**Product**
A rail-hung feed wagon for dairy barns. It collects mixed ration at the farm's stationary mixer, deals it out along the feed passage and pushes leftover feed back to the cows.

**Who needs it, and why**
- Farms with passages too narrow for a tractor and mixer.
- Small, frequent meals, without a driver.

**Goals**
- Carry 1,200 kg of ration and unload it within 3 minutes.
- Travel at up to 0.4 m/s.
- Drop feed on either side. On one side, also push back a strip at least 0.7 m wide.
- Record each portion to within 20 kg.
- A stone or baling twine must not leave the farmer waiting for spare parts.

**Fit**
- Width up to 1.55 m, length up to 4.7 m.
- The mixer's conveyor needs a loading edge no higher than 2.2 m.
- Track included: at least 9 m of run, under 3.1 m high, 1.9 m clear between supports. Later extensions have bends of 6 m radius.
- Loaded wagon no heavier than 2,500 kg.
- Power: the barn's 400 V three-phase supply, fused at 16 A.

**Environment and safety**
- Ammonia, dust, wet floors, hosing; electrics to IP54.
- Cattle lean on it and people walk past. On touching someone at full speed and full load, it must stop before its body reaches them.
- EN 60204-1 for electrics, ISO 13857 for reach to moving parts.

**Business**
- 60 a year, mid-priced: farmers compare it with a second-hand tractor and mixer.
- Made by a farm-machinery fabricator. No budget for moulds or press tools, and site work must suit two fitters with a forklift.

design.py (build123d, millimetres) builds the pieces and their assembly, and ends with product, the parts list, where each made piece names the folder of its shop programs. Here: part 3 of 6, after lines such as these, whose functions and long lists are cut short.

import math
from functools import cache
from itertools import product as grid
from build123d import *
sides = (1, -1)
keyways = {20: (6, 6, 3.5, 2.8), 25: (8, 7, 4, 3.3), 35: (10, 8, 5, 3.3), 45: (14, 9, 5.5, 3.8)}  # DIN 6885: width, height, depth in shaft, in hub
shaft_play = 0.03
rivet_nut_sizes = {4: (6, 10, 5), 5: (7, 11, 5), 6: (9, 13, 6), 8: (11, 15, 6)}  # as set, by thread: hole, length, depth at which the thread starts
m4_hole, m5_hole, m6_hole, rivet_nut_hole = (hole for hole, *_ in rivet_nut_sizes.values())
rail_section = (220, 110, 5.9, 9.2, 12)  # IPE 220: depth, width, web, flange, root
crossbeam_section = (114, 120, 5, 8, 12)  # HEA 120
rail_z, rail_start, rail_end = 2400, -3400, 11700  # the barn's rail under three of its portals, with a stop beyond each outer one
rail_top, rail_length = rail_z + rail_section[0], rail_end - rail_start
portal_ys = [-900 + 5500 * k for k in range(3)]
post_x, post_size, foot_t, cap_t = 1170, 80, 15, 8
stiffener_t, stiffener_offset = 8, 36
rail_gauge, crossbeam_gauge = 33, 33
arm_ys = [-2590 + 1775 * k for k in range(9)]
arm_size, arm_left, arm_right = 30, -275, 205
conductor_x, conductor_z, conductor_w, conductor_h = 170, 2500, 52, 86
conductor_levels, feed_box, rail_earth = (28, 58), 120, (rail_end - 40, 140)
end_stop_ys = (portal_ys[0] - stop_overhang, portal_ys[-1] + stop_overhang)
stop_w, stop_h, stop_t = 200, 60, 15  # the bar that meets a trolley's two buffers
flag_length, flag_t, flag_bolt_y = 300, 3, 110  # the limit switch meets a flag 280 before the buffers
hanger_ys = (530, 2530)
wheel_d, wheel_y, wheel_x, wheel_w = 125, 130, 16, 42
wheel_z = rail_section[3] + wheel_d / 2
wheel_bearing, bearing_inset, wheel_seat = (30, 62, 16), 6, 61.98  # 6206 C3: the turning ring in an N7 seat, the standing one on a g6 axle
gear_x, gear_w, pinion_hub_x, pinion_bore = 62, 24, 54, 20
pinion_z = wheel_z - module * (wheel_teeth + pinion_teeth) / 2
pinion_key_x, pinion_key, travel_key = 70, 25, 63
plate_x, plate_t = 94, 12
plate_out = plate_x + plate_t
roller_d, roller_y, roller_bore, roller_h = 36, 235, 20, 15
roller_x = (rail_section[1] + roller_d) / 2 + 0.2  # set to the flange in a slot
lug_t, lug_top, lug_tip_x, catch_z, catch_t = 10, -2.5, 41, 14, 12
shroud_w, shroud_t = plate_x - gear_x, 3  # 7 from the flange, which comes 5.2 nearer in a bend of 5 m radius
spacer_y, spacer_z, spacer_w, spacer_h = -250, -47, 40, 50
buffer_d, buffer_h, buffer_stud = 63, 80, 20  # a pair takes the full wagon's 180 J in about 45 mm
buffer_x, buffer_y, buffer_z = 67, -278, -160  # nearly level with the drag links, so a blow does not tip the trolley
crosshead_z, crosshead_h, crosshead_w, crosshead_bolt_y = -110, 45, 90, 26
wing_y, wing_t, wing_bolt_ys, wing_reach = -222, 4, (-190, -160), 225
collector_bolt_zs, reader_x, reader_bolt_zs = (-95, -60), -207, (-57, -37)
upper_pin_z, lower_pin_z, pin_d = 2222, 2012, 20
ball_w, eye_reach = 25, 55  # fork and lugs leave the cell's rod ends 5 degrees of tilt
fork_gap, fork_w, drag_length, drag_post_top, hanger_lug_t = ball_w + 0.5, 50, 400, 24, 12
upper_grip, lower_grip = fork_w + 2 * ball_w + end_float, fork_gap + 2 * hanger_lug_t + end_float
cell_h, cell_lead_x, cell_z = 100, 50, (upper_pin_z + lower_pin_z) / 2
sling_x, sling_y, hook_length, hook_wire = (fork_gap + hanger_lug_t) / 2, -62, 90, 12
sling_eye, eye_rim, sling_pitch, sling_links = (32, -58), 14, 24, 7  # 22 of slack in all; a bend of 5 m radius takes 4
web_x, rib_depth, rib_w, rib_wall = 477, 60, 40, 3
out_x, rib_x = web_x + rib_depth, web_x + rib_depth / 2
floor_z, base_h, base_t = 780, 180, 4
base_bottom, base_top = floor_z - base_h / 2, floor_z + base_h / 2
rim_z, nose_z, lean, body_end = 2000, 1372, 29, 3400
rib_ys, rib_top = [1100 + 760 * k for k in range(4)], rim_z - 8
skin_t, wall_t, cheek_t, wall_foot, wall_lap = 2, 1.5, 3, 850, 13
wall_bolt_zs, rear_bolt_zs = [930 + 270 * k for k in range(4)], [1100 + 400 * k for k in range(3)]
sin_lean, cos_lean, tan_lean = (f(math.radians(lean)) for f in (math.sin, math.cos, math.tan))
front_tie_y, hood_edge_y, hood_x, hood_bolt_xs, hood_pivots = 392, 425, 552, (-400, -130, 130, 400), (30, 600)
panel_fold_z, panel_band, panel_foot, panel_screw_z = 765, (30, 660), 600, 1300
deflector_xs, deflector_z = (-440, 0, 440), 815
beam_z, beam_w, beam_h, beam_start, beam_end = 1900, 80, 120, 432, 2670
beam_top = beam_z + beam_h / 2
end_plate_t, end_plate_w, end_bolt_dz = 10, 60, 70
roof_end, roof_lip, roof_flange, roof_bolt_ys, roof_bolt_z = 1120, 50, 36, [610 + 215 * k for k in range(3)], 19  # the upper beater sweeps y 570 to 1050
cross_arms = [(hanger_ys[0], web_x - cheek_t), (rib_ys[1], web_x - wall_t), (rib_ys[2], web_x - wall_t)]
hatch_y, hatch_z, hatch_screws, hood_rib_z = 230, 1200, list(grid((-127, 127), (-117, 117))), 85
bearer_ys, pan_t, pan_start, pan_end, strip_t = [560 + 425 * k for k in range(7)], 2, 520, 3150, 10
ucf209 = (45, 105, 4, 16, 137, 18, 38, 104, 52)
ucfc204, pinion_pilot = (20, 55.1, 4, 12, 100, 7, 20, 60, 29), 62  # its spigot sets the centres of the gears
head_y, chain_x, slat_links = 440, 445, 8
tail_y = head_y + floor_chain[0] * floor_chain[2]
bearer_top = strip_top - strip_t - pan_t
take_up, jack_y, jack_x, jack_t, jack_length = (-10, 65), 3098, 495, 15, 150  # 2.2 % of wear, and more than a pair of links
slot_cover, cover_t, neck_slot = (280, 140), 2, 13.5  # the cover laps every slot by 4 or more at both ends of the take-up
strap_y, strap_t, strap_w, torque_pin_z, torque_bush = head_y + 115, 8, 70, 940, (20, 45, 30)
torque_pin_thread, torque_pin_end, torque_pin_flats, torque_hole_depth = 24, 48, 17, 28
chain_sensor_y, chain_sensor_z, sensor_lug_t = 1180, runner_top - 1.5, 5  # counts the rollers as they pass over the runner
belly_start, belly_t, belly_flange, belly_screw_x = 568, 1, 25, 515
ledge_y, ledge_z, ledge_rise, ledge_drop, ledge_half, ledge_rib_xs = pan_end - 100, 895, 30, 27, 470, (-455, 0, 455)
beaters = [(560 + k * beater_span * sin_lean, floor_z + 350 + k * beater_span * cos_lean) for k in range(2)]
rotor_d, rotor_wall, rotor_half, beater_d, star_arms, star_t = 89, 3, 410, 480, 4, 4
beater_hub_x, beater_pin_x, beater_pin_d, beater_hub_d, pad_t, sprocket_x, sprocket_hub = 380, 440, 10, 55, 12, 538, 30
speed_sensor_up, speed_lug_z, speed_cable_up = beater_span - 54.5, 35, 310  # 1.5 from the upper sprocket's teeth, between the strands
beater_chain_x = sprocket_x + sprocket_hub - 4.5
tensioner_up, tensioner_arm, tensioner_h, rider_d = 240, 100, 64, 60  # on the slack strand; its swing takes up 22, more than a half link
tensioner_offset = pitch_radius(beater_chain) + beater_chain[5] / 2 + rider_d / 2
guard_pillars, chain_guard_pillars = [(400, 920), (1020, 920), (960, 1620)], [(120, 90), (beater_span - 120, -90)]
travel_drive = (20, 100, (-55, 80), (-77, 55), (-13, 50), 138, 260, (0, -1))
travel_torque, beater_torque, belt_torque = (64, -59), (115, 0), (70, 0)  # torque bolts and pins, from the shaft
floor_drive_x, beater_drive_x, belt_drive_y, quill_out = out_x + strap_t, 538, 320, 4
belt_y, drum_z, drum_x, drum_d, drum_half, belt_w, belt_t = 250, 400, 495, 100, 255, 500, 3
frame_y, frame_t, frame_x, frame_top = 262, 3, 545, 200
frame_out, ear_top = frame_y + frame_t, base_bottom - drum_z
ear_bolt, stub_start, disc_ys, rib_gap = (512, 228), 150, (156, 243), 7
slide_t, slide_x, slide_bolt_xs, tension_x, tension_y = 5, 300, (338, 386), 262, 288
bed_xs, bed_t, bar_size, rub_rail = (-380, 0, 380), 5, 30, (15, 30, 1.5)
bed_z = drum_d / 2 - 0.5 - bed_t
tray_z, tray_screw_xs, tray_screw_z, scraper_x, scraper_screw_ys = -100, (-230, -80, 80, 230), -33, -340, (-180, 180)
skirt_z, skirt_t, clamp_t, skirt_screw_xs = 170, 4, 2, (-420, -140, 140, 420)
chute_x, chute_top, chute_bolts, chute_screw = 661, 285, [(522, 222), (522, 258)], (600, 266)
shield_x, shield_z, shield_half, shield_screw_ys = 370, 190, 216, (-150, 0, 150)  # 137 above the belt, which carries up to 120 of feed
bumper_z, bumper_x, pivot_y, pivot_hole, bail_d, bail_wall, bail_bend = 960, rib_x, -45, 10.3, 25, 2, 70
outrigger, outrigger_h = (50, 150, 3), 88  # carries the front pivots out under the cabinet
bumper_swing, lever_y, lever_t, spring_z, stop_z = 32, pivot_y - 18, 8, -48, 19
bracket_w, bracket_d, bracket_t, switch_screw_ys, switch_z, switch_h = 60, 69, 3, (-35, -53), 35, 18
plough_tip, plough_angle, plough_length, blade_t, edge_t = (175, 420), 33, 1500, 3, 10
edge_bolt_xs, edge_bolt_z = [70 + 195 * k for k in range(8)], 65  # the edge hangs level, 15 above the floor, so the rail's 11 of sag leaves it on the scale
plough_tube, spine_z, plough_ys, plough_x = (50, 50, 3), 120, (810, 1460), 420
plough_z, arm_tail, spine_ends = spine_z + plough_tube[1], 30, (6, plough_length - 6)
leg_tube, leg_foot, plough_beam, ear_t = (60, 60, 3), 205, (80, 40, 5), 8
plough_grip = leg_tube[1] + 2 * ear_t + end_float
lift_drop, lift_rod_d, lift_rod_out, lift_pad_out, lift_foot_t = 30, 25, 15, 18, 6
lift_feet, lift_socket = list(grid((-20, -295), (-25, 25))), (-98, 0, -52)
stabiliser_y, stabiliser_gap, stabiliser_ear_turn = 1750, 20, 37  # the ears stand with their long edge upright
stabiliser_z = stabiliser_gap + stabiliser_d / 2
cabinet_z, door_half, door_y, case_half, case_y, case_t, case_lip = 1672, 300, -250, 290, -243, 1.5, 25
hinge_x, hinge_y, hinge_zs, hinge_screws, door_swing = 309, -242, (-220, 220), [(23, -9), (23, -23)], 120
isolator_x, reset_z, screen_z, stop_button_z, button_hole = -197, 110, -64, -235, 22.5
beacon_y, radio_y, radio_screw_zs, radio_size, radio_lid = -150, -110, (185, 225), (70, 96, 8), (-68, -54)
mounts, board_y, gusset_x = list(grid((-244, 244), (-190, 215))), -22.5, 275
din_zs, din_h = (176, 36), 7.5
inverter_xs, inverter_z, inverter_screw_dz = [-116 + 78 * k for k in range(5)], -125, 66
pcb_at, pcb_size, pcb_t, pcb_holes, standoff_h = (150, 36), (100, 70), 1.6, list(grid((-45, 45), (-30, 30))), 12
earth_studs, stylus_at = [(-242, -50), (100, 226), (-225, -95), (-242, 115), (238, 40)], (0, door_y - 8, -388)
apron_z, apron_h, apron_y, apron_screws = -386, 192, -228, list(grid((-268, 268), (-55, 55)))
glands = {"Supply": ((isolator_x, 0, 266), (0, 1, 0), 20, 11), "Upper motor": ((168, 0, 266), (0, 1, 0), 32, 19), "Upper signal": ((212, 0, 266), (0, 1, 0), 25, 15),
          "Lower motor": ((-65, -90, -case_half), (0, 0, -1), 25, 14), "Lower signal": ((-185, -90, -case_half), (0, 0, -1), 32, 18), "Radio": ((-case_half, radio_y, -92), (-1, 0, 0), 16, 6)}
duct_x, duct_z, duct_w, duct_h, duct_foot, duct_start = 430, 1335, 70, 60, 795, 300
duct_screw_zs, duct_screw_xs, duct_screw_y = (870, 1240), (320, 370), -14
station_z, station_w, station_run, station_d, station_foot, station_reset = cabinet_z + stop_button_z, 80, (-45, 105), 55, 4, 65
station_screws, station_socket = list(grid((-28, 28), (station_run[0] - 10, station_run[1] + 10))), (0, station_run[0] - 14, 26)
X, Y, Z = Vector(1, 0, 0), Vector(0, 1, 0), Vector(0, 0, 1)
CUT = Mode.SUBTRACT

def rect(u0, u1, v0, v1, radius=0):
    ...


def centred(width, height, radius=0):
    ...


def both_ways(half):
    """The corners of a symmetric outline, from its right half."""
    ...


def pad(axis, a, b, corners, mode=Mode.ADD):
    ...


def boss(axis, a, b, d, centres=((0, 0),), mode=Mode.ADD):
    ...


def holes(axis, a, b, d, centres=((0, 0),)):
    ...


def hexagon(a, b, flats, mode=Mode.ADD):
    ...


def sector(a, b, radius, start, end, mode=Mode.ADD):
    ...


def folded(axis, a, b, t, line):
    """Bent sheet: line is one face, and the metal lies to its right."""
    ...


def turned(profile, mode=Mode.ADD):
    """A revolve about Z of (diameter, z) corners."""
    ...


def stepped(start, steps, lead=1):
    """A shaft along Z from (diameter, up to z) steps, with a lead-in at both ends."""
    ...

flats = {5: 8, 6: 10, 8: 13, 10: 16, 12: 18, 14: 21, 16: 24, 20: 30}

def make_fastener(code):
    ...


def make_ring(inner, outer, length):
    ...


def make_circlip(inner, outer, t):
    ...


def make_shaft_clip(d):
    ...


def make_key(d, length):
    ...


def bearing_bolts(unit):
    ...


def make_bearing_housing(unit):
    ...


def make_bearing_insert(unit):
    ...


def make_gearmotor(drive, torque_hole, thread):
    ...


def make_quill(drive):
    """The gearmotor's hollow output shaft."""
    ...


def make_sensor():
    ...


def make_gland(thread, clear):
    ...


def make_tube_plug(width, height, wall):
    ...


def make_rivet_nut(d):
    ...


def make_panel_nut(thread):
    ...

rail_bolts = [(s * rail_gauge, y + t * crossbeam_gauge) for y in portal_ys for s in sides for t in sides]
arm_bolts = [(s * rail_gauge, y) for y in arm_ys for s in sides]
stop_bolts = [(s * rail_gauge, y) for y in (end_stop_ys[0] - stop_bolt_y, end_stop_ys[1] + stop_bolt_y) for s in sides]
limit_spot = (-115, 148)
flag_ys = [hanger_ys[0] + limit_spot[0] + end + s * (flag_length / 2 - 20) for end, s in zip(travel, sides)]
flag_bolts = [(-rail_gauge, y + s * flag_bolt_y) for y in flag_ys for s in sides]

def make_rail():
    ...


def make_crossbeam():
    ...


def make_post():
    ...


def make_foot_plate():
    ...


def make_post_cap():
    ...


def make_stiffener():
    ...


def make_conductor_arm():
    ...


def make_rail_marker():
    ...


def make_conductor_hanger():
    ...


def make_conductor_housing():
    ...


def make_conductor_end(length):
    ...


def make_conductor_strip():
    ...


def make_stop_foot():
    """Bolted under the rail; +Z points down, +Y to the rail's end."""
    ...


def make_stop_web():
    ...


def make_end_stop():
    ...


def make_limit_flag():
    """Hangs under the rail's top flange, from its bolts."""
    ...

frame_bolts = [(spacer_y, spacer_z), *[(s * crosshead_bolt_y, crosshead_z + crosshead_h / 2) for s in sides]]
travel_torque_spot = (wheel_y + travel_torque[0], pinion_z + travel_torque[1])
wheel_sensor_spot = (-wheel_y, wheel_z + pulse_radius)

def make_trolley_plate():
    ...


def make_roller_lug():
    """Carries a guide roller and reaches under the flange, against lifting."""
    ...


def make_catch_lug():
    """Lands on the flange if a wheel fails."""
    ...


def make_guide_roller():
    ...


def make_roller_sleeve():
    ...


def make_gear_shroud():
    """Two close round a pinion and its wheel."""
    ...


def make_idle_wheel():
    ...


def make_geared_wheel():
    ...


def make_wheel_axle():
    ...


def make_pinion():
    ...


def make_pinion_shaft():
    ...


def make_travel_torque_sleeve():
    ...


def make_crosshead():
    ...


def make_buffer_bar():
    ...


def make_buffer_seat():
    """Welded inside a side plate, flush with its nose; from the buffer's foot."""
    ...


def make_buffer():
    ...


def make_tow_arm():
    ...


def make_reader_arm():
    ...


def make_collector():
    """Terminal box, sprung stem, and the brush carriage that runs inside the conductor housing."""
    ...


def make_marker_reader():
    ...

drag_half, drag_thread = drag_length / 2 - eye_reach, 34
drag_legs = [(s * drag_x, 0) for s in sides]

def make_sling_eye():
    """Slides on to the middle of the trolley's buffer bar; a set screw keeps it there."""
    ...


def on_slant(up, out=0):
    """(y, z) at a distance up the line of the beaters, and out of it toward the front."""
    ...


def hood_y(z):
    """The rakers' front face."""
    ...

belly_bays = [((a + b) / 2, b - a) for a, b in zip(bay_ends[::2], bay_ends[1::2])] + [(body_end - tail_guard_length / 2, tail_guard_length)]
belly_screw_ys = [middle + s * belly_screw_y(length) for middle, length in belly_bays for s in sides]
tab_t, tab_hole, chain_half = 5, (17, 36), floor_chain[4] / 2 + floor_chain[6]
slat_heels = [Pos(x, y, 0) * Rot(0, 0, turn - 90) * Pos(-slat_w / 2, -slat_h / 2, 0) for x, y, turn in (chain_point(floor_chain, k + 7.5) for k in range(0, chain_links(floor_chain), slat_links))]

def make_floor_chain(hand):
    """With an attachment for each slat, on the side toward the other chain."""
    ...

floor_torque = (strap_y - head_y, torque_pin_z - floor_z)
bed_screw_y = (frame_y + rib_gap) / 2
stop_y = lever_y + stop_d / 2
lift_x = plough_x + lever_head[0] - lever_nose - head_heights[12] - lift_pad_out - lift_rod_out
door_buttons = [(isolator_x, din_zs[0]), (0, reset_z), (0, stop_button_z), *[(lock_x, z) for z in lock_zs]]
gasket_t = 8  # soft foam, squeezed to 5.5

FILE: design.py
def make_door_gasket():
    with BuildPart() as part:
        pad("z", 0, gasket_t, centred(572, 572, 8))
        pad("z", 0, gasket_t, centred(542, 542, 3), CUT)
    return part.part


def make_hinge_pin_leaf():
    with BuildPart() as part:
        boss("z", -30, 0, 16)
        boss("z", 0, 34, 6)
        sector(0, 15, 8, 0, 90)  # stop dog
        pad("z", -30, -2, [(-3, 0), (3, 0), (3, 30), (case_half - hinge_x, 30), (case_half - hinge_x, 16), (-3, 16)])
        holes("x", case_half - hinge_x, 3, 5.5, hinge_screws)
    return part.part


def make_hinge_eye_leaf():
    with BuildPart() as part:
        boss("z", 0, 40, 16)
        pad("z", 16, 40, rect(door_half - hinge_x, 0, -4, 5))
        holes("z", 0, 35, 6.1)
        sector(0, 15.2, 9, -door_swing, 95, CUT)
    return part.part


def panel_stem(depth):
    """The M22 neck of a door fitting, behind z = 0."""
    boss("z", -depth, 0, 22)


lock_depth, cam_t = case_y + case_t - door_y, 5


def make_lock_housing():
    with BuildPart() as part:
        pad("z", 0, 3, centred(36, 42, 4))
        turned([(0, 3), (30, 3), (28, 5), (0, 5)])
        panel_stem(lock_depth - 0.1)
        holes("z", -lock_depth, 5, 12.1)
        holes("z", 2, 5, 18)
        sector(-1, 2, 8.5, -15, 105, CUT)
    return part.part


def make_lock_spindle():
    with BuildPart() as part:
        stepped(-lock_depth, [(12, 2.05), (17, 4.5)], 0.3)
        sector(-0.8, 2.1, 8.2, -15, 15)
        pad("z", 0.2 - lock_depth - cam_t, -lock_depth, centred(8, 8, 1))
        pad("z", 2.5, 5, centred(3, 12), CUT)
        holes("z", -lock_depth - cam_t, -1, 5)
    return part.part


def make_lock_cam():
    with BuildPart() as part:
        pad("z", -lock_depth - cam_t, -lock_depth, rect(-18, 9, -9, 9, 3))
        pad("z", -lock_depth - cam_t, -lock_depth, centred(8.1, 8.1), CUT)
        for s in sides:  # ramps that draw the door in
            pad("x", -18, -8, [(s * 1.5, -lock_depth), (s * 9, -lock_depth - 4), (s * 9, -lock_depth)], CUT)
    return part.part


def make_isolator_plate():
    with BuildPart() as part:
        pad("z", 0, 5, centred(72, 72, 10))
        panel_stem(12)
        holes("z", -12, -2, 17)
    return part.part


def make_isolator_knob():
    with BuildPart() as part:
        turned([(0, 5), (66, 5), (62, 18, 3), (0, 18)])
        pad("x", -7, 7, [(-30, 17), (30, 17), (27, 38, 5), (-27, 38, 5)])
    return part.part


def make_reset_collar():
    with BuildPart() as part:
        pad("z", 0, 2, rect(-17, 17, -18, 36, 4))
        turned([(0, 2), (30, 2), (28, 10), (0, 10)])
        panel_stem(45)
    return part.part


def make_reset_cap():
    with BuildPart() as part:
        turned([(0, 10), (23, 10), (23, 14, 2), (0, 14)])
    return part.part


def make_stop_collar():
    """With the round yellow ground of ISO 13850."""
    with BuildPart() as part:
        turned([(0, 0), (90, 0), (90, 2), (34, 2), (30, 18), (0, 18)])
        panel_stem(45)
    return part.part


def make_stop_mushroom():
    with BuildPart() as part:
        turned([(0, 18), (22, 18), (22, 25), (40, 25), (40, 38, 7), (0, 38)])
    return part.part


def make_rear_station():
    with BuildPart() as part:
        pad("z", 0, station_foot, rect(-station_w / 2, station_w / 2, station_run[0] - 20, station_run[1] + 20, 6))
        pad("z", station_foot, station_d, rect(-station_w / 2, station_w / 2, *station_run, 8))
        boss("z", station_d, station_d + 18, 32)
        boss("z", station_d, station_d + 10, 29, [(0, station_reset)])
        boss("y", station_socket[1], station_run[0], 12, [station_socket[::2]])
        holes("z", 0, station_foot, 5.5, station_screws)
    return part.part


screen_screws = list(grid((-93, 93), (-45, 45)))


def make_touch_panel():
    with BuildPart() as part:
        pad("z", 0, 10, centred(200, 136, 5))
        pad("z", -36, 0, centred(170, 110, 3))
        pad("z", 8, 10, centred(156, 100), CUT)
        holes("z", 0, 8, 4, screen_screws)
    return part.part


def make_touch_glass():
    with BuildPart() as part:
        pad("z", 8, 9.5, centred(156, 100))
    return part.part


def make_beacon_base():
    with BuildPart() as part:
        turned([(0, 0), (60, 0), (56, 45, 6), (34, 60), (34, 82), (68, 94), (68, 101), (62, 101), (62, 109), (0, 109)])
        panel_stem(12)
    return part.part


def make_beacon_lens():
    with BuildPart() as part:
        turned([(62, 101), (68, 101), (66, 160, 8), (0, 160), (0, 157), (60, 157, 5), (62, 110)])
    return part.part


def make_radio():
    with BuildPart() as part:
        pad("x", radio_lid[1], 0, centred(*radio_size))
        boss("z", -58, -48, 14, [(-42, 0)])
        holes("x", -10, 0, 4, [(0, z - sum(radio_screw_zs) / 2) for z in radio_screw_zs])
    return part.part


def make_radio_lid():
    with BuildPart() as part:
        pad("x", *radio_lid, centred(*radio_size))
        fillet(part.faces().sort_by(Axis.X)[0].edges(), 3)
    return part.part


def make_mounting_plate():
    with BuildPart() as part:
        pad("y", 0, 3, rect(-261, 261, -261, 238, 6))
        holes("y", 0, 3, 9, mounts)
        holes("y", 0, 3, m4_hole, [*din_screws, *inverter_screws])
        holes("y", 0, 3, 6, earth_studs)
        holes("y", 0, 3, 4.2, [(pcb_at[0] + x, pcb_at[1] + z) for x, z in pcb_holes])
    return part.part


din_rails = [(-222, 222), (-222, 70)]
din_screws = [(x, z) for (a, b), z in zip(din_rails, din_zs) for x in (a + 12, b - 12)]
inverter_screws = [(x + s * 26, inverter_z + s * inverter_screw_dz) for x in inverter_xs for s in sides]


spacer_length = -board_y - 3 - case_t


def make_plate_spacer():
    """Its stud holds the case to the gusset; the mounting plate is screwed to its top."""
    with BuildPart() as part:
        hexagon(0, spacer_length, flats[8])
        boss("z", -14, 0, 8)
        holes("z", spacer_length - 12, spacer_length, 8)
    return part.part


def make_din_rail(a, b):
    """EN 60715 top-hat rail, 35 x 7.5."""
    with BuildPart() as part:
        pad("x", a, b, both_ways([(13.5, 0), (13.5, din_h - 1), (17.5, din_h - 1), (17.5, din_h), (12.5, din_h), (12.5, 1)]))
        holes("z", 0, 1, 4.5, [(a + 12, 0), (b - 12, 0)])
    return part.part


def make_din_unit(width, height, depth, poles):
    """Switchgear on the rail: two rows of terminal screws either side of a raised front."""
    with BuildPart() as part:
        pad("x", -width / 2, width / 2, both_ways([(height / 2, 3), (height / 2, depth - 16), (22, depth - 16), (22, depth, 2)]))
        pad("x", -width / 2, width / 2, both_ways([(16.9, 3), (16.9, din_h - 1), (17.5, din_h - 1), (17.5, din_h)]), CUT)
        holes("z", depth - 20, depth - 16, 4, [((k + 0.5) * width / poles - width / 2, s * (height / 2 - 6)) for k in range(poles) for s in sides])
    return part.part


def make_inverter():
    with BuildPart() as part:
        pad("z", 0, 4, centred(72, 144, 3))
        pad("z", 4, 130, centred(72, 116, 3))
        for k in range(-3, 4):  # heat sink
            pad("y", -58, 58, rect(9 * k - 3, 9 * k + 3, 6, 36), CUT)
        pad("z", 129, 130, rect(-24, 24, 20, 42, 2), CUT)
        boss("z", 130, 134, 26, [(0, -8)])
        holes("z", 0, 4, 4.5, [(s * 26, s * inverter_screw_dz) for s in sides])
    return part.part


def make_weighing_board():
    with BuildPart() as part:
        pad("z", 0, pcb_t, centred(*pcb_size))
        holes("z", 0, pcb_t, 3.2, pcb_holes)
    return part.part


def make_apron_bracket():
    with BuildPart() as part:
        folded("z", -apron_h / 2, apron_h / 2, 3, [(case_half, -75), (case_half, apron_y), (case_half - 34, apron_y)])
        holes("y", apron_y, apron_y + 3, m5_hole, [p for p in apron_screws if p[0] > 0])
    return part.part


def make_apron():
    """The dark pane that shields the cable loops under the cabinet."""
    with BuildPart() as part:
        pad("y", -4, 0, both_ways([(case_half - 4, -apron_h / 2, 20), (case_half - 4, apron_h / 2 - 2, 2)]))
        holes("y", -4, 0, 6.5, apron_screws)
    return part.part


def duct(length, mitre):
    """Trunking cover along Z, its front on y = 0, mitred where z = 0."""
    half = duct_w / 2
    with BuildPart() as part:
        pad("z", -length, half, both_ways([(half, 0), (half, duct_h), (half - 2, duct_h), (half - 2, 2)]))
        pad("y", 0, duct_h, [(-mitre * duct_w, -duct_w), (mitre * duct_w, duct_w), (-mitre * duct_w, duct_w)], CUT)
        spots = [z - duct_z for z in duct_screw_zs] if mitre > 0 else [x - duct_x for x in duct_screw_xs]
        holes("x", -mitre * half, 0, 5.5, [(duct_h + duct_screw_y, z) for z in spots])
    return part.part


def make_down_duct():
    return duct(duct_z - duct_foot, 1)


def make_cross_duct():
    return duct(duct_x - duct_start, -1)


def make_duct_lug():
    with BuildPart() as part:
        pad("z", -6, 0, [(-20, -duct_screw_y), (20, -duct_screw_y), (12, -9, 4), (-12, -9, 4)])
        holes("z", -6, 0, 5)
    return part.part


def make_duct_boot():
    left = duct_x - duct_w / 2
    with BuildPart() as part:
        folded("z", panel_band[1], duct_foot - 3, skin_t, [(left + duct_w, -duct_h), (left, -duct_h), (left, 0), (left + 16, 0)])
    return part.part


def make_stud(d, length):
    with BuildPart() as part:
        boss("z", 0, length, d)
    return part.part


stud_flange = 2


def make_bonding_stud():
    """The ring terminal lies on its bare flange, at z = 0."""
    with BuildPart() as part:
        boss("z", -stud_flange, 0, 15)
        boss("z", 0, 12, 6)
    return part.part


def make_stylus():
    with BuildPart() as part:
        stepped(-90, [(4, -42), (9, 0)], 1.2)
        holes("z", -30, 0, 2.2)
    return part.part


tie_h, tie_t = 11, 8

def make_tie_bridge():
    with BuildPart() as part:
        pad("y", -tie_t / 2, tie_t / 2, both_ways([(4, tie_h - 6, 1.5), (4, 0), (18, 0), (18, tie_h, 5)]))
    return part.part


# ---------------------------------------------------------------- parts list
pieces, places, boxes = {}, {}, {}
S235, S355, C45, CRMO, INOX, DC01, DX51D = "mild steel S235", "structural steel S355", "steel C45", "alloy steel 42CrMo4", "stainless steel 304", "steel DC01", "galvanised steel DX51D"
BLUE, NAVY, PALE, GALV, ZINC, BRIGHT, A2 = "#24449a paint", "#16255a paint", "#cfd2d4 paint", "galvanised steel", "zinc steel", "steel", "stainless steel"
BLACK, RUBBER, CAST, ALLOY, GREY = "black plastic", "black rubber", "#33373f paint", "#c4c0bb paint", "light grey plastic"


def listed(name, part, spots, entry):
    """Enters a piece in the parts list, and gives its copies."""
    spots = [spots] if isinstance(spots, Location) else list(spots)
    box = part.bounding_box(optimal=False)
    pieces[name], places[name] = entry, spots
    for k, spot in enumerate(spots, 1):
        corners = [point(spot, *c) for c in grid(*zip(box.min, box.max))]
        boxes[f"{name}-{k}"] = [(min(v), max(v)) for v in zip(*corners)]
    return [spot * part for spot in spots]


def made(name, part, material, finish, spots, **more):
    return listed(name, part, spots, {"folder": name.lower().replace(" ", "_").replace("-", "_"), "material": material, "finish": finish, **more})


def bought(name, part, what, finish, grams, spots, material="steel", threads=()):
    return listed(name, part, spots, {"bought": what, "finish": finish, "material": material, "grams": grams, **({"threads": list(threads)} if threads else {})})


def fastener(name, code, spots, finish=ZINC):
    """Class 8.8 plated unless the code says otherwise, or A2-70 in stainless sheet."""
    return listed(name, make_fastener(code), spots, {"bought": code, "finish": finish})


def thread(male, d, pitch, start, end):
    return {"male": male, "d": d, "pitch": pitch, "from": list(start), "to": list(end)}


def tapped(d, pitch, spots, a, b):
    return [thread(False, d, pitch, (*p, a), (*p, b)) for p in spots]


def bearing_rings(name, unit, what, grams, spots):
    d, z = unit[0], unit[8] - 4.5
    return bought(name, make_bearing_insert(unit), what, BRIGHT, grams, spots, threads=[thread(False, 6, 1, (-d / 2 - 9, 0, z), (-d / 2, 0, z))])


def collar_screws(name, unit, spots):
    return fastener(name, "ISO4026 M6x8", on(spots, at((shaft_play - unit[0]) / 2 - 8, 0, unit[8] - 4.5, -X)))


def rivet_nuts(name, spots, d=8, finish=ZINC):
    _, length, plain = rivet_nut_sizes[d]
    pitch, grams = {4: (0.7, 1), 5: (0.8, 1.4), 6: (1, 3), 8: (1.25, 5)}[d]
    return bought(name, make_rivet_nut(d), f"rivet nut M{d}, knurled, flush head", finish, grams, [p * flip for p in spots], INOX if finish == A2 else "steel", tapped(d, pitch, [(0, 0)], plain, length))


def tube_plugs(name, section, tube, *spots):
    return bought(name, make_tube_plug(*section), "ribbed tube plug {} x {} x {}".format(*section), BLACK, round(section[0] * section[1] / 180), on(places[tube], *spots), "LDPE")


def at(x, y, z, way=Z, across=None):
    """A place whose Z points along way."""
    return Location(Plane((x, y, z), across or (Y if abs(Vector(way).X) > 0.9 else X), way))


def point(place, x, y, z):
    return [round(v, 3) for v in (place * Pos(x, y, z)).position]


def heading(place, way):
    return [round(v, 6) for v in (place * Pos(*way)).position - place.position]


def on(frames, *spots):
    return [frame * spot for frame in frames for spot in spots]


def up(spots, z):
    return on(spots, Pos(0, 0, z))


def under(spots, grip):
    """Where the nuts of these bolts sit."""
    return on(spots, Pos(0, 0, -grip) * flip)


def bolts_of(spots, unit):
    return on(spots, *[Pos(u, v, unit[5]) for u, v in bearing_bolts(unit)])


flip, about_face, origin = Rot(180, 0, 0), Rot(0, 0, 180), Location()

# Track
posts = [Pos(s * post_x, y, 0) for y in portal_ys for s in sides]
crossbeams = [Pos(0, y, rail_top) for y in portal_ys]
arms = [Pos(0, y, rail_top + arm_size / 2) for y in arm_ys]
rail_bolt_at = [at(x, y, rail_top - rail_section[3], -Z) for x, y in rail_bolts]
arm_bolt_at = [at(x, y, rail_top, -Z) for x, y in arm_bolts]
rail_earth_at = at(rail_section[2] / 2, rail_earth[0], rail_z + rail_earth[1], X)
stop_bolt_at = [at(x, y, rail_z - stop_t, -Z) for x, y in stop_bolts]
end_stops = [at(0, end_stop_ys[0], rail_z, -Z), at(0, end_stop_ys[1], rail_z, -Z, -X)]
flag_bolt_at = [at(x, y, rail_top - rail_section[3] - flag_t, -Z) for x, y in flag_bolts]

# Trolleys and hangers
hangers = [Pos(0, hanger_ys[0], 0), Pos(0, hanger_ys[1], 0) * about_face]
trolleys = up(hangers, rail_z)
lead_trolley = trolleys[0]
idle_wheels, geared_wheels = (on(trolleys, *[at(s * wheel_x, y, wheel_z, s * X, -Z) for s in sides]) for y in (-wheel_y, wheel_y))
wheels = idle_wheels[:2] + geared_wheels[:2] + idle_wheels[2:] + geared_wheels[2:]
wheel_bearings = on(wheels, *[Pos(0, 0, bearing_inset + k * wheel_bearing[2]) for k in (1, 0)])
rollers = on(trolleys, *[at(s * roller_x, t * roller_y, lug_top, Z, s * X) for s in sides for t in sides])
buffers = on(trolleys, *[at(s * buffer_x, buffer_y, buffer_z, -Y, s * X) for s in sides])
pinion_shafts = on(trolleys, at(0, wheel_y, pinion_z, X))
pinions = on(trolleys, *[at(s * pinion_hub_x, wheel_y, pinion_z, s * X) for s in sides])
pinion_bearings = on(trolleys, *[at(s * plate_out, wheel_y, pinion_z, s * X, Z) for s in sides])
travel_motors = up(pinion_shafts, -travel_drive[1] / 2)
wheel_sensor, limit_switch = (lead_trolley * at(-wheel_x - wheel_w - 2, *spot, -X) for spot in (wheel_sensor_spot, limit_spot))
collector, reader = lead_trolley * Pos(conductor_x, wing_y + wing_t, 0), lead_trolley * Pos(reader_x, wing_y, 0)
upper_pins = on(hangers, *[at(upper_grip / 2, y, upper_pin_z, X) for y in (0, drag_length)])
lower_pins = on(hangers, at(lower_grip / 2, 0, lower_pin_z, X))
pin_washers = under(upper_pins, upper_grip) + under(lower_pins, lower_grip)
cells = up(hangers, cell_z)
drag_links = on(hangers, at(0, drag_length / 2, upper_pin_z, Y))
rod_end_nuts = [spot for frames, half in ((cells, cell_h / 2), (on(drag_links, *[Pos(*p) for p in drag_legs]), drag_half)) for spot in on(frames, at(0, 0, -half, -Z), Pos(0, 0, half))]
rod_ends = on(rod_end_nuts, Pos(0, 0, eye_reach) * flip)
sling_head, sling_foot = Vector(0, spacer_y, rail_z + spacer_z), Vector(sling_x, sling_y, lower_pin_z)
sling_way = sling_foot - sling_head
sling_eyes = on(hangers, Pos(sling_head))
slings = on(hangers, at(*sling_head, sling_way, sling_way.cross(X).cross(sling_way)))
hook_spots = (math.hypot(*sling_eye) - 5 + hook_length / 2, sling_way.length - hook_length / 2)


def sensor_nuts(sensor, far=plate_out - wheel_x - wheel_w - 2, t=plate_t):
    return up([sensor], far) + under([sensor], t - far)


def key_at(d, z):
    return at(d / 2 - keyways[d][2], 0, z, X, Z)


# Hopper
hood_frame = Pos(0, skin_t, nose_z) * Rot(-lean, 0, 0)
arm_ends = [at(s * wall, y, beam_z, Z, s * X) for y, wall in cross_arms for s in sides]
arm_plate_bolts = on(arm_ends, *[at(-end_plate_t, 0, s * end_bolt_dz, -X) for s in sides])
roof_bolts = [at(s * (web_x - cheek_t - wall_t), y, beam_top + roof_bolt_z, -s * X) for s in sides for y in roof_bolt_ys]
hatches = [at(s * web_x, hatch_y, hatch_z, s * X) for s in sides]
hatch_screw_at = on(hatches, *[Pos(*p) for p in hatch_screws])
wall_bolts = [at(s * web_x, y, z, -s * X) for s in sides for y in rib_ys for z in wall_bolt_zs]
rear_screws = [at(s * rib_x, body_end, z, Y) for s in sides for z in rear_bolt_zs]
panel_screws = [at(s * out_x, skin_t + rib_w / 2, panel_screw_z, s * X) for s in sides]
hood_side_screws = [hood_frame * at(s * out_x, rib_w / 2, z, s * X) for s in sides for z in hood_pivots]
hood_top_screws = [Pos(x, front_tie_y, rim_z - skin_t) for x in hood_bolt_xs]
deflector_bolts = [at(x, 0, deflector_z, -Y) for x in deflector_xs]
outriggers = [Pos(s * bumper_x, -outrigger[1] / 2, bumper_z + spring_z / 2) for s in sides]
outrigger_screws = [at(s * bumper_x, skin_t, bumper_z + z, -Y) for s in sides for z in (0, spring_z)]
bumpers = [Pos(0, -outrigger[1], bumper_z), Pos(0, body_end + wall_t, bumper_z) * about_face]
brackets = on(bumpers, *[Pos(s * bumper_x, 0, 0) for s in sides])
bracket_screws, seat_screws = (on(brackets, at(0, -bracket_t, z, -Y)) for z in (0, spring_z))
front_bracket_nuts, rear_bracket_nuts = up(bracket_screws[:2] + seat_screws[:2], -bracket_t), up(bracket_screws[2:] + seat_screws[2:], -bracket_t - wall_t)
switches = up(brackets[::3], switch_z)
lever_seats = on(brackets, at(0, lever_y, spring_z, Y))
pivot_bolts, stop_pins = (on(brackets, at(-bracket_w / 2, y, z, -X)) for y, z in ((pivot_y, 0), (stop_y, stop_z)))
station = at(0, body_end + wall_t, station_z, Y, -X)
station_screw_at = on([station], *[Pos(*p) for p in station_screws])

# Floor conveyor
floor_loop = at(0, (head_y + tail_y) / 2, floor_z, X)
floor_ends = [at(0, y, floor_z, s * X, seat * Z) for y, seat in ((head_y, 1), (tail_y, -1)) for s in sides]
floor_bearings = up(floor_ends[:2], web_x + base_t) + up(floor_ends[2:], web_x + base_t + cover_t)
floor_bearing_nuts, tail_washers = bolts_of(floor_bearings[:2], ucf209), bolts_of(floor_bearings[2:], ucf209)
slats = on([floor_loop], *slat_heels)
slat_bolts = on(slats, *[at(-tab_t, tab_hole[0], s * (chain_x - tab_hole[1]), -X) for s in sides])
strip_screws = [Pos(s * chain_x, y, bearer_top) for s in sides for y in bearer_ys]
floor_motor = at(floor_drive_x, head_y, floor_z, X)
jack_screws = [at(s * jack_x, tail_y - ucf209[4] / 2 - jack_length, floor_z, -Y) for s in sides]
chain_sensor = at(chain_x, chain_sensor_y, chain_sensor_z, -Z)
tail_frame = at(0, ledge_y, ledge_z, Z, -X)
strap_eye = at(out_x, strap_y, torque_pin_z, -X)
belly_guards = [Pos(0, middle, base_bottom) for middle, _ in belly_bays]
belly_screws = [at(s * belly_screw_x, y, base_bottom, -Z) for s in sides for y in belly_screw_ys]

# Beaters
slant = Vector(0, sin_lean, cos_lean)
beater_ends = [at(0, y, z, s * X, X.cross(slant) * seat) for (y, z), seat in zip(beaters, sides) for s in sides]
beater_pads = [at(s * web_x, y, z, s * X) for y, z in beaters for s in sides]
beater_bearings = up(beater_pads, pad_t)
speed_sensor = at(beater_chain_x, *on_slant(speed_sensor_up), -slant, -X)
beater_motor = at(-beater_drive_x, *beaters[0], -X)
floor_torque_at, beater_torque_at = under([floor_motor * Pos(*floor_torque), beater_motor * Pos(*beater_torque)], 0)
rotors = on(beater_ends[::2], Rot(0, 0, 180 / star_arms))
tensioner = at(web_x, *on_slant(tensioner_up, -tensioner_offset), X, slant)
guard_posts = [at(-web_x, y, z, -X) for y, z in guard_pillars]
chain_guard_posts = [at(web_x, *on_slant(*p), X) for p in chain_guard_pillars]

# Cross conveyor: the front side, then the rear
conveyor = Pos(0, belt_y, drum_z)
faces = on([conveyor], origin, about_face)
drum_ends = [conveyor * at(s * drum_x, 0, 0, t * Y, s * X) for s in sides for t in sides]
drum_bearings = up(drum_ends, frame_out + slide_t)
belt_motor = conveyor * at(drum_x, belt_drive_y, 0, Y, -X)
belt_torque_at = belt_motor * Pos(*belt_torque) * flip
slide_screws = on(up(drum_ends, frame_out), *[Pos(x - drum_x, 0, 0) for x in slide_bolt_xs])
skirts = on(faces, Pos(0, bar_size - frame_y, skirt_z)) + [tail_frame]
chutes = [conveyor * Rot(0, 0, turn) for turn in (0, 180)]
shield_screws = on(chutes, *[at(belly_screw_x, y, ear_top, -Z) for y in shield_screw_ys])
conveyor_bolts = on(faces, *[at(s * ear_bolt[0], -ear_bolt[1], ear_top, -Z) for s in sides])
bed_screws = on(faces, *[Pos(x, bed_screw_y, bed_z) for x in bed_xs])
centre_screws = on(faces, at(0, -frame_out, 0, -Y))
skirt_screws = on(skirts, *[at(x, 0, 0, Y) for x in skirt_screw_xs])
tray_screws = on(faces, *[at(x, -frame_out, tray_screw_z, -Y) for x in tray_screw_xs])
cheek_screws, cover_screws = (on(chutes, *[at(x, s * frame_out, z, s * Y) for s in sides for x, z in spots]) for spots in (chute_bolts, [chute_screw]))

# Plough
plough = Pos(*plough_tip, 0) * Rot(0, 0, 90 + plough_angle)
plough_edge = plough * Pos(0, 0, edge_bolt_z)
edge_bolts = [plough_edge * at(x, edge_t + 4, 0, Y) for x in edge_bolt_xs]
plough_pivots = [Pos(plough_x, y, plough_z) for y in plough_ys]
stabilisers = [at(s * rib_x, stabiliser_y, stabiliser_z, s * X) for s in sides]
ear_pairs = plough_pivots + [Pos(p.position) * Rot(0, 0, 90) * Rot(0, -stabiliser_ear_turn, 0) for p in stabilisers]
plough_pins = on(plough_pivots, at(0, -plough_grip / 2, 0, -Y)) + up(stabilisers, plough_grip / 2)
lift = Pos(lift_x, plough_ys[1], base_bottom - plough_beam[1] - lift_drop)
lift_pad = lift * at(lift_rod_out + lift_pad_out, 0, 0, X)
lift_screws = [lift * at(x, y, lift_drop, -Z) for x, y in lift_feet]

# Cabinet
cabinet = Pos(0, 0, cabinet_z)
cabinet_mounts = [cabinet * at(x, 0, z, -Y) for x, z in mounts]
gland_at = {name: cabinet * at(*spot, way) for name, (spot, way, _, _) in glands.items()}
hinge_nuts = [cabinet * at(case_half - case_t, hinge_y + y, h + z, -X) for h in hinge_zs for y, z in hinge_screws]
beacon, radio = cabinet * Pos(0, beacon_y, case_half), cabinet * Pos(-case_half, radio_y, sum(radio_screw_zs) / 2)


def on_door(x, z):
    return cabinet * at(x, door_y, z, -Y)


def on_plate(x, z):
    return cabinet * at(x, board_y, z, -Y)


isolator_at, reset_at, stop_at, *lock_at = button_at = [on_door(*p) for p in door_buttons]
standoffs = [on_plate(*pcb_at) * Pos(x, y, 0) for x, y in pcb_holes]
duct_lugs = [at(duct_x - duct_w / 2 + 2, duct_screw_y, z, -X, Z) for z in duct_screw_zs] + [at(x, duct_screw_y, duct_z - duct_w / 2 + 2, -Z, -X) for x in duct_screw_xs]
studs = [on_plate(*p) for p in earth_studs]
apron_screw_at = [cabinet * at(x, apron_y, apron_z + z, -Y) for x, z in apron_screws]

# Welded earth studs, masked from the paint: the piece that each stands on, and its place
bonds = {"case": ("Cabinet case", at(case_t - case_half, -70, 1450, X)), "roof": ("Cabinet roof", cabinet * at(45, -160, case_half - case_t, -Z)),
         "back": ("Cabinet case", at(255, 0, 1940, Y)), "frame": ("Right cheek", Pos(rib_x, 560, rim_z)), "door": ("Cabinet door", at(0, door_y + case_t, 1485, Y))}
bond_at = up([spot for _, spot in bonds.values()], stud_flange)

# Bridges for cable ties: the piece that each is welded to, its foot, the way up, the way along, the bundle's diameter
roof_top, arch = beam_top + wall_t, math.radians(35)  # the supply's conduit leaves its tie uphill, and arches over to its gland
ties = {
    "supply": ("Hood", (-18, hood_y(1956) - skin_t / cos_lean, 1956), (0, -cos_lean, sin_lean), -X * math.cos(arch) + Vector(0, sin_lean, cos_lean) * math.sin(arch), 22),
    "drives 1": ("Cabinet case", (case_half - case_t, -150, 1760), -X, Z, 18),
    "drives 2": ("Cabinet case", (case_half - case_t, -150, 1520), -X, Z, 18),
    "drives 3": ("Hood", (-80, 372, rim_z), Z, Y, 18),
    "travel 1": ("Beater roof", (-150, hanger_ys[0], roof_top), Z, Y, 28),
    "travel 2": ("Beater roof", (-65, 950, roof_top), Z, Y, 28),
    "travel 3": ("Top beam", (-18, 1300, beam_top), Z, Y, 17),
    "travel 4": ("Top beam", (-18, 1650, beam_top), Z, Y, 17),
    **{f"beater {k}": ("Left cheek", (-rib_x, y, rim_z), Z, Y, 9) for k, y in ((1, 620), (2, 860))},
    **{f"beater {k}": ("Left cheek", (-web_x, 1025, z), -X, Z, 9) for k, z in ((3, 1760), (4, 1530))},
    "inputs": ("Cabinet roof", (-40, -115, cabinet_z + case_half - case_t), -Z, X, 11),
    "sensors": ("Hood", (250, 372, rim_z), Z, Y, 16),
    "bond": ("Hood", (290, 372, rim_z), Z, Y, 4.5),
    "loop foot": ("Hood", (135, 380, rim_z), Z, X, 11),
    "loop head": ("Trolley plate", (-plate_out, 392, rail_z - 150), -X, Z, 11),
    "cells 1": ("Beater roof", (150, hanger_ys[0], roof_top), Z, Y, 12),
    "cells 2": ("Beater roof", (58, 950, roof_top), Z, Y, 11),
    **{f"cells {k}": ("Top beam", (18, y, beam_top), Z, Y, 11) for k, y in ((3, 1300), (4, 1650), (6, 2380))},
    "cells 5": ("Top beam", (beam_w / 2, 2110, beam_z + 35), X, Y, 11),
    **{f"{name} {k}": ("Front panel", foot, -Y, along, d) for name, s, d in (("floor", 1, 14), ("stops", -1, 17)) for k, foot, along in
       ((1, (duct_start - 30, 0, duct_z + 14 * s), X), (2, (duct_x + 3 + 14 * s, 0, duct_z - 140), Z), (3, (duct_x + 3 + 14 * s, 0, duct_foot + 48), Z))},
    **{f"{name} {k}": ("Base channel", (x, y, base_top), Z, Y, d) for name, x, d in (("floor", web_x + 17, 22), ("stops", web_x + 40, 16)) for k, y in ((4, 290), (5, 880))},
    **{f"stops {k + 6}": ("Base channel", (web_x + base_t, 1150 + 430 * k, floor_z), X, Y, d) for k, d in enumerate((14, 13, 11, 11, 11))},
    "stops 11": ("Base channel", (web_x + 40, body_end - 160, base_top), Z, Y, 11),
    **{f"station {k}": ("Rear wall", (x, body_end + wall_t, 1180), Y, X, 7) for k, x in ((1, 430), (2, 190))},
    "front bumper": ("Bumper outrigger", (bumper_x - outrigger[0] / 2, -105, bumper_z + 8), -X, Y, 5.5),
    "speed 1": ("Right cheek", (web_x, 990, 1080), X, Z, 5),
    "speed 2": ("Right cheek", (web_x, *on_slant(speed_cable_up, -90)), X, (0, cos_lean, -sin_lean), 5),
    "lift": ("Plough leg", (rib_x, plough_ys[1] + leg_tube[1] / 2, 570), Y, X, 7),
    **{f"belt {k}": ("Plough beam", (x, plough_ys[0], base_bottom - plough_beam[1]), -Z, X, 14) for k, x in ((1, 340), (2, 190))},
    "door 1": ("Cabinet door", (110, door_y + case_t, 1480), Y, X, 10),
    "door 2": ("Cabinet door", (225, door_y + case_t, 1540), Y, Z, 10),
    "door 3": ("Cabinet case", (case_half - case_t, -195, 1800), -X, Z, 10),
    **{f"door {k}": ("Cabinet roof", (x, -190, cabinet_z + case_half - case_t), -Z, X, 10) for k, x in ((4, 150), (5, -50))},
}

# Switchgear: rail, x, width, height, depth, poles, grams, what it is
switchgear = {
    "Isolator": (0, isolator_x, 44, 74, 70, 3, 200, "switch disconnector 3-pole 400 V 25 A with door shaft"),
    "Main breaker": (0, -135, 54, 86, 76, 3, 360, "circuit breaker 3-pole 400 V C16"),
    "First contactor": (0, -72, 45, 80, 96, 4, 480, "contactor 3-pole 400 V 18 A, coil 24 V 2.4 W, mirror contact, K1"),
    "Second contactor": (0, -14, 45, 80, 96, 4, 480, "contactor 3-pole 400 V 18 A, coil 24 V 2.4 W, mirror contact, K2"),
    "Power terminals": (0, 70, 40, 70, 66, 4, 120, "feed-through terminals L1 L2 L3 PE, 400 V 41 A"),
    "Control breaker": (0, 132, 36, 86, 76, 2, 240, "circuit breaker 2-pole 400 V C4"),
    "Power supply": (0, 192, 50, 100, 116, 4, 650, "power supply 400 V to 24 V 5 A 120 W"),
    "Safety relay": (1, -190, 64, 90, 112, 14, 380, "configurable safety relay 24 V 4 W, 20 inputs, 12 safe outputs 2 A, monitored two-channel resets"),
    "Controller": (1, -85, 140, 90, 86, 28, 520, "programmable controller 24 V 8 W, 8 inputs, 4 outputs, 4 x RS-485"),
    "Control terminals": (1, 22, 24, 70, 66, 2, 70, "fuse terminal 24 V 4 A with return terminal"),
}


def din_unit(name):
    rail, x, *size, grams, what = switchgear[name]
    return bought(name, make_din_unit(*size), what, "#e6c019 plastic" if name == "Safety relay" else GREY, grams, on_plate(x, din_zs[rail]), "PA6 V0")


def slat_chain(name, hand):
    return bought(name, make_floor_chain(hand), f"conveyor chain ISO 487 S55 heat-treated, pitch 41.4, 5962 mm long, {name.split()[0].lower()}-hand attachments", "blackened steel", 10600, floor_loop * Pos(0, 0, -hand * chain_x))


def gland(name):
    """Those of the motor cables earth each screen all round, on bare metal of the case."""
    _, _, d, clear = glands[name]
    kind, finish, grams, material = ("EMC cable gland", "nickel", 4 * d, "brass C360") if "motor" in name else ("cable gland", GREY, d, "PA6")
    return bought(f"{name} gland", make_gland(d, clear), f"{kind} M{d} for {clear} mm, its insert with a hole for each cable", finish, grams, gland_at[name], material, [thread(True, d, 1.5, (0, 0, 0), (0, 0, -9))])


def panel_nuts(d, spots=None):
    spots = spots or [gland_at[name] for name in glands if glands[name][2] == d]
    kind, finish, grams, material = ("brass, with cutting teeth", "nickel", 16, "brass C360") if d >= 25 else ("polyamide", BLACK, 4, "PA6")
    return bought(f"Panel nut M{d}", make_panel_nut(d), f"lock nut M{d} x 1.5, {kind}", finish, grams, under(spots, case_t), material, tapped(d, 1.5, [(0, 0)], 0, 5))


TRAVEL_MOTOR = "gear motor 400 V 370 W, IEC 71, helical-bevel 20:1, bore 20, spring brake 5 Nm with hand release and 24 V coil"
BEATER_MOTOR = "gear motor 400 V 1500 W, IEC 90, helical-bevel 7:1, slip clutch adapter set to 150 Nm at the output, bore 35"
FLOOR_MOTOR = "gear motor 400 V 750 W, IEC 80, helical-worm 350:1, gears rated 1250 Nm, slip clutch in the worm wheel set to 1000 Nm, bore 45"
BELT_MOTOR = "gear motor 400 V 550 W, IEC 80, helical-bevel 7.5:1, bore 25"
LINE, SLING = f"enclosed conductor line, 4 poles, 400 V 35 A, {rail_length / 1000:g} m", "chain sling 8 mm grade 80 with two coupling hooks, 2 t"
BALL, THRUST = "ball bearing 6206-2RS C3, 30 x 62 x 16", "thrust ball bearing 51206, 30 x 52 x 16"
TENSIONER = "rubber-sprung chain tensioner, arm 100, with rider for 10B-1"
UCF209, UCF207, UCFC204, PFL205 = (f"flange bearing {size}, triple-lip seals" for size in ("UCF209", "UCF207", "UCFC204", "PFL205"))
HINGE, LOCK = "cabinet hinge 70, one leaf screwed and one welded, with 120 degree stop", "quarter-turn cam lock M22 with detent"
HANDLE, RESET, STOP = "door-coupling rotary handle for the isolator", "push button 22 mm, 2 NO, 24 V 2 A", "emergency stop button 22 mm, 2 NC, 24 V 2 A"
STATION = "control station IP66: emergency stop button 2 NC, reset push button 2 NO, 24 V 2 A, M12 socket"
LIFT = "linear actuator 24 V 36 W, 750 N, stroke 125, 15 mm/s, self-locking screw, built-in driver and end switches, IP66, foot-mounted"
RADIO = "radio modem 868 MHz, 24 V 2 W, RS-485, IP65"
SCREEN, BEACON = "touch panel 7 inch, 24 V 7 W, RS-485", "LED beacon with buzzer, 24 V 3 W"
m22 = lambda depth: [thread(True, 22, 1.5, (0, 0, 0), (0, 0, -depth))]

if __name__ == "__main__":
    assembly = Compound(children=[
        *made("Foot plate", make_foot_plate(), S355, GALV, posts),  # Foot plate
        *made("Post", make_post(), S355, GALV, up(posts, foot_t)),  # Post
        *made("Post cap", make_post_cap(), S235, GALV, up(posts, rail_top - cap_t)),  # Post cap
        *bought("Crossbeam", make_crossbeam(), "rolled beam HEA 120, cut and drilled", GALV, 48100, crossbeams, S355),  # Crossbeam
        *made("Stiffener", make_stiffener(), S235, GALV, on(up(posts, rail_top), *[Pos(s * stiffener_offset, 0, 0) * turn for s in sides for turn in (origin, about_face)])),  # Stiffener
        *bought("Rail", make_rail(), f"rolled beam IPE 220, {rail_length / 1000:g} m, cut and drilled", GALV, round(26.2 * rail_length), Pos(0, 0, rail_z), S355),  # Rail
        *fastener("Rail bolt", "ISO4017 M10x35", rail_bolt_at),  # Rail bolt
        *fastener("Rail nut", "ISO10511 M10", under(rail_bolt_at, rail_section[3] + crossbeam_section[3])),  # Rail nut
        *made("Conductor arm", make_conductor_arm(), S235, ZINC, arms),  # Conductor arm
        *rivet_nuts("Arm rivet nut", on(arms, *[at(x, 0, -arm_size / 2, -Z) for x in (-rail_gauge, rail_gauge, conductor_x)])),  # Arm rivet nut
        *fastener("Arm bolt", "ISO4017 M8x25", up(arm_bolt_at, rail_section[3])),  # Arm bolt
        *bought("Rail marker", make_rail_marker(), "UHF position tag for metal, in a ribbed push-on cap 30 x 30", BLACK, 25, on(arms, Pos(arm_left, 0, 0)), "PA6"),  # Rail marker
        *tube_plugs("Conductor arm plug", (arm_size, arm_size, 2), "Conductor arm", at(arm_right, 0, 0, X)),  # Conductor arm plug
        *bought("Conductor hanger", make_conductor_hanger(), "hanger clip for conductor line, M8 stud", ZINC, 150, [Pos(conductor_x, y, conductor_z) for y in arm_ys],
                threads=[thread(True, 8, 1.25, (0, 0, rail_top - conductor_z), (0, 0, rail_top - conductor_z + 12))]),  # Conductor hanger
        *bought("Conductor housing", make_conductor_housing(), LINE, "#a8322d plastic", round(1.05 * rail_length), Pos(conductor_x, 0, conductor_z), "PVC"),  # Conductor housing
        *bought("Conductor strip", make_conductor_strip(), LINE, "copper", round(0.115 * rail_length), [Pos(conductor_x + s * (conductor_w / 2 - 3.5), 0, conductor_z + z) for s in sides for z in conductor_levels], "copper"),  # Conductor strip
        *bought("Conductor feed", make_conductor_end(feed_box), "mains inlet box for conductor line, 400 V 35 A", GREY, 350, Pos(conductor_x, rail_end, conductor_z), "PA6 V0"),  # Conductor feed
        *bought("Conductor cap", make_conductor_end(4), "end cap for conductor line", GREY, 45, Pos(conductor_x, rail_start, conductor_z) * about_face, "PA6 V0"),  # Conductor cap
        *fastener("Rail earth bolt", "ISO4017 M6x16", under([rail_earth_at], rail_section[2])),  # Rail earth bolt
        *fastener("Rail earth nut", "ISO10511 M6", up([rail_earth_at], 1)),  # Rail earth nut
        *made("Stop foot", make_stop_foot(), S355, GALV, end_stops),  # Stop foot
        *made("Stop web", make_stop_web(), S355, GALV, end_stops),  # Stop web
        *made("End stop", make_end_stop(), S355, GALV, end_stops),  # End stop
        *made("Limit flag", make_limit_flag(), S235, ZINC, [Pos(-rail_gauge, y, rail_top - rail_section[3]) for y in flag_ys]),  # Limit flag
        *fastener("Flag bolt", "ISO4017 M8x25", flag_bolt_at),  # Flag bolt
        *fastener("Flag nut", "ISO10511 M8", under(flag_bolt_at, flag_t + rail_section[3])),  # Flag nut
        *fastener("End stop bolt", "ISO4017 M12x45", stop_bolt_at),  # End stop bolt
        *fastener("End stop nut", "ISO10511 M12", under(stop_bolt_at, stop_t + rail_section[3])),  # End stop nut

        *made("Trolley plate", make_trolley_plate(), S355, NAVY, on(trolleys, *[Pos(s * (plate_x + plate_t / 2), 0, 0) for s in sides])),  # Trolley plate
        *made("Roller lug", make_roller_lug(), S355, NAVY, rollers),  # Roller lug
        *made("Catch lug", make_catch_lug(), S355, NAVY, on(up(trolleys, catch_z), origin, about_face)),  # Catch lug
        *made("Gear shroud", make_gear_shroud(), S235, NAVY, on(trolleys, *[Pos(s * (plate_x - shroud_w / 2), wheel_y, 0) * turn for s in sides for turn in (origin, about_face)])),  # Gear shroud
        *made("Buffer seat", make_buffer_seat(), S355, NAVY, buffers),  # Buffer seat
        *bought("Buffer", make_buffer(), f"cellular polyurethane crane buffer {buffer_d} x {buffer_h}, 165 J, M12 stud", RUBBER, 160, buffers, "foam", [thread(True, 12, 1.75, (0, 0, 0), (0, 0, -buffer_stud))]),  # Buffer
        *made("Guide roller", make_guide_roller(), "PA6", "white plastic", up(rollers, 0.5)),  # Guide roller
        *made("Roller sleeve", make_roller_sleeve(), "stainless steel 303", A2, rollers),  # Roller sleeve
        *fastener("Roller bolt", "ISO4017 M12x45", under(rollers, lug_t)),  # Roller bolt
        *fastener("Roller washer", "ISO7089 M12", up(rollers, roller_h + 1)),  # Roller washer
        *fastener("Roller nut", "ISO10511 M12", up(rollers, roller_h + 3.5)),  # Roller nut
        *made("Idle wheel", make_idle_wheel(), C45, "blackened steel", idle_wheels),  # Idle wheel
        *made("Geared wheel", make_geared_wheel(), C45, "blackened steel", geared_wheels),  # Geared wheel
        *made("Wheel axle", make_wheel_axle(), C45, "blackened steel", wheels),  # Wheel axle
        *bought("Wheel bearing inner", make_ring(wheel_bearing[0], 40, wheel_bearing[2]), BALL, BRIGHT, 60, wheel_bearings),  # Wheel bearing inner
        *bought("Wheel bearing outer", make_ring(40.1, *wheel_bearing[1:]), BALL, BRIGHT, 140, wheel_bearings),  # Wheel bearing outer

        *bought("Wheel circlip", make_circlip(55, 65, 2), "circlip DIN 472 62 x 2", "blackened steel", 11, up(wheels, bearing_inset - 2), "spring steel"),  # Wheel circlip
        *bought("Axle circlip", make_shaft_clip(30), "circlip DIN 471 30 x 1.5", "blackened steel", 3, under(up(wheels, bearing_inset), 0), "spring steel"),  # Axle circlip
        *fastener("Axle washer", "ISO7089 M20", up(wheels, plate_out - wheel_x)),  # Axle washer
        *fastener("Axle nut", "ISO10511 M20x1.5", up(wheels, plate_out - wheel_x + 3)),  # Axle nut
        *made("Pinion shaft", make_pinion_shaft(), C45, "blackened steel", pinion_shafts),  # Pinion shaft
        *made("Pinion", make_pinion(), C45, "blackened steel", pinions),  # Pinion
        *bought("Pinion key", make_key(pinion_bore, pinion_key), "key DIN 6885 A 6 x 6 x 25", BRIGHT, 7, on(pinion_shafts, *[key_at(pinion_bore, s * pinion_key_x) for s in sides])),  # Pinion key
        *bought("Travel key", make_key(pinion_bore, travel_key), "key DIN 6885 A 6 x 6 x 63", BRIGHT, 17, on(pinion_shafts, key_at(pinion_bore, 0))),  # Travel key
        *bought("Pinion circlip", make_shaft_clip(pinion_bore), "circlip DIN 471 20 x 1.2", "blackened steel", 1, up(pinions, gear_x + gear_w - pinion_hub_x), "spring steel"),  # Pinion circlip
        *bought("Travel gearmotor", make_gearmotor(travel_drive, travel_torque, 10), TRAVEL_MOTOR, CAST, 13000, travel_motors, "aluminium A380",
                tapped(10, 1.5, [travel_torque], 0, torque_hole_depth) + tapped(10, 1.5, [travel_torque], travel_drive[1], travel_drive[1] - torque_hole_depth)),  # Travel gearmotor
        *bought("Travel hollow shaft", make_quill(travel_drive), TRAVEL_MOTOR, BRIGHT, 800, travel_motors),  # Travel hollow shaft
        *made("Travel torque sleeve", make_travel_torque_sleeve(), S235, ZINC, on(trolleys, *[at(s * plate_x, *travel_torque_spot, -s * X) for s in sides])),  # Travel torque sleeve
        *fastener("Travel torque bolt", "ISO4017 M10x75", on(trolleys, *[at(s * plate_out, *travel_torque_spot, s * X) for s in sides])),  # Travel torque bolt
        *bought("Pinion bearing", make_bearing_housing(ucfc204), UCFC204, NAVY, 620, pinion_bearings, "cast iron"),  # Pinion bearing
        *bearing_rings("Pinion bearing ring", ucfc204, UCFC204, 100, pinion_bearings),  # Pinion bearing ring
        *collar_screws("Pinion collar screw", ucfc204, pinion_bearings),  # Pinion collar screw
        *fastener("Pinion bearing screw", "ISO4762 M10x20", bolts_of(pinion_bearings, ucfc204)),  # Pinion bearing screw
        *made("Crosshead", make_crosshead(), S355, NAVY, up(trolleys, crosshead_z)),  # Crosshead
        *made("Buffer bar", make_buffer_bar(), S355, BLUE, on(trolleys, Pos(0, spacer_y, spacer_z))),  # Buffer bar
        *fastener("Trolley bolt", "ISO4017 M16x40", on(trolleys, *[at(s * plate_out, *p, s * X) for s in sides for p in frame_bolts])),  # Trolley bolt
        *made("Sling eye", make_sling_eye(), S355, ZINC, sling_eyes),  # Sling eye
        *fastener("Sling eye screw", "ISO4026 M6x12", up(sling_eyes, spacer_h / 2 + 12)),  # Sling eye screw
        *made("Tow arm", make_tow_arm(), S235, BLUE, lead_trolley),  # Tow arm
        *made("Reader arm", make_reader_arm(), S235, BLUE, lead_trolley),  # Reader arm
        *fastener("Wing screw", "ISO4017 M8x16", [lead_trolley * at(s * (plate_out + wing_t), y, spacer_z, s * X) for s in sides for y in wing_bolt_ys]),  # Wing screw
        *bought("Collector", make_collector(), "current collector trolley, 4 poles with two carbon-copper shoes each, 400 V 25 A", GREY, 1000, collector, "PA6 V0",
                [thread(False, 6, 1, (0, 0, z), (0, 12, z)) for z in collector_bolt_zs]),  # Collector
        *bought("Marker reader", make_marker_reader(), "UHF tag sensor, range 500 mm, 24 V 1 W, home and marker outputs", "dark grey plastic", 220, reader, "PBT-GF30",
                [thread(False, 6, 1, (0, 0, z), (0, -12, z)) for z in reader_bolt_zs]),  # Marker reader
        *fastener("Collector screw", "ISO4017 M6x12", [collector * at(0, -wing_t, z, -Y) for z in collector_bolt_zs] + [reader * at(0, wing_t, z, Y) for z in reader_bolt_zs]),  # Collector screw
        *bought("Pulse sensor", make_sensor(), "inductive sensor M12, PNP, 24 V 0.3 W", "nickel", 40, [wheel_sensor, chain_sensor], "brass C360", [thread(True, 12, 1, (0, 0, 0), (0, 0, 60))]),  # Pulse sensor
        *fastener("Sensor nut", "ISO4035 M12x1", sensor_nuts(wheel_sensor) + sensor_nuts(chain_sensor, chain_sensor_z - base_bottom + sensor_lug_t, sensor_lug_t)),  # Sensor nut
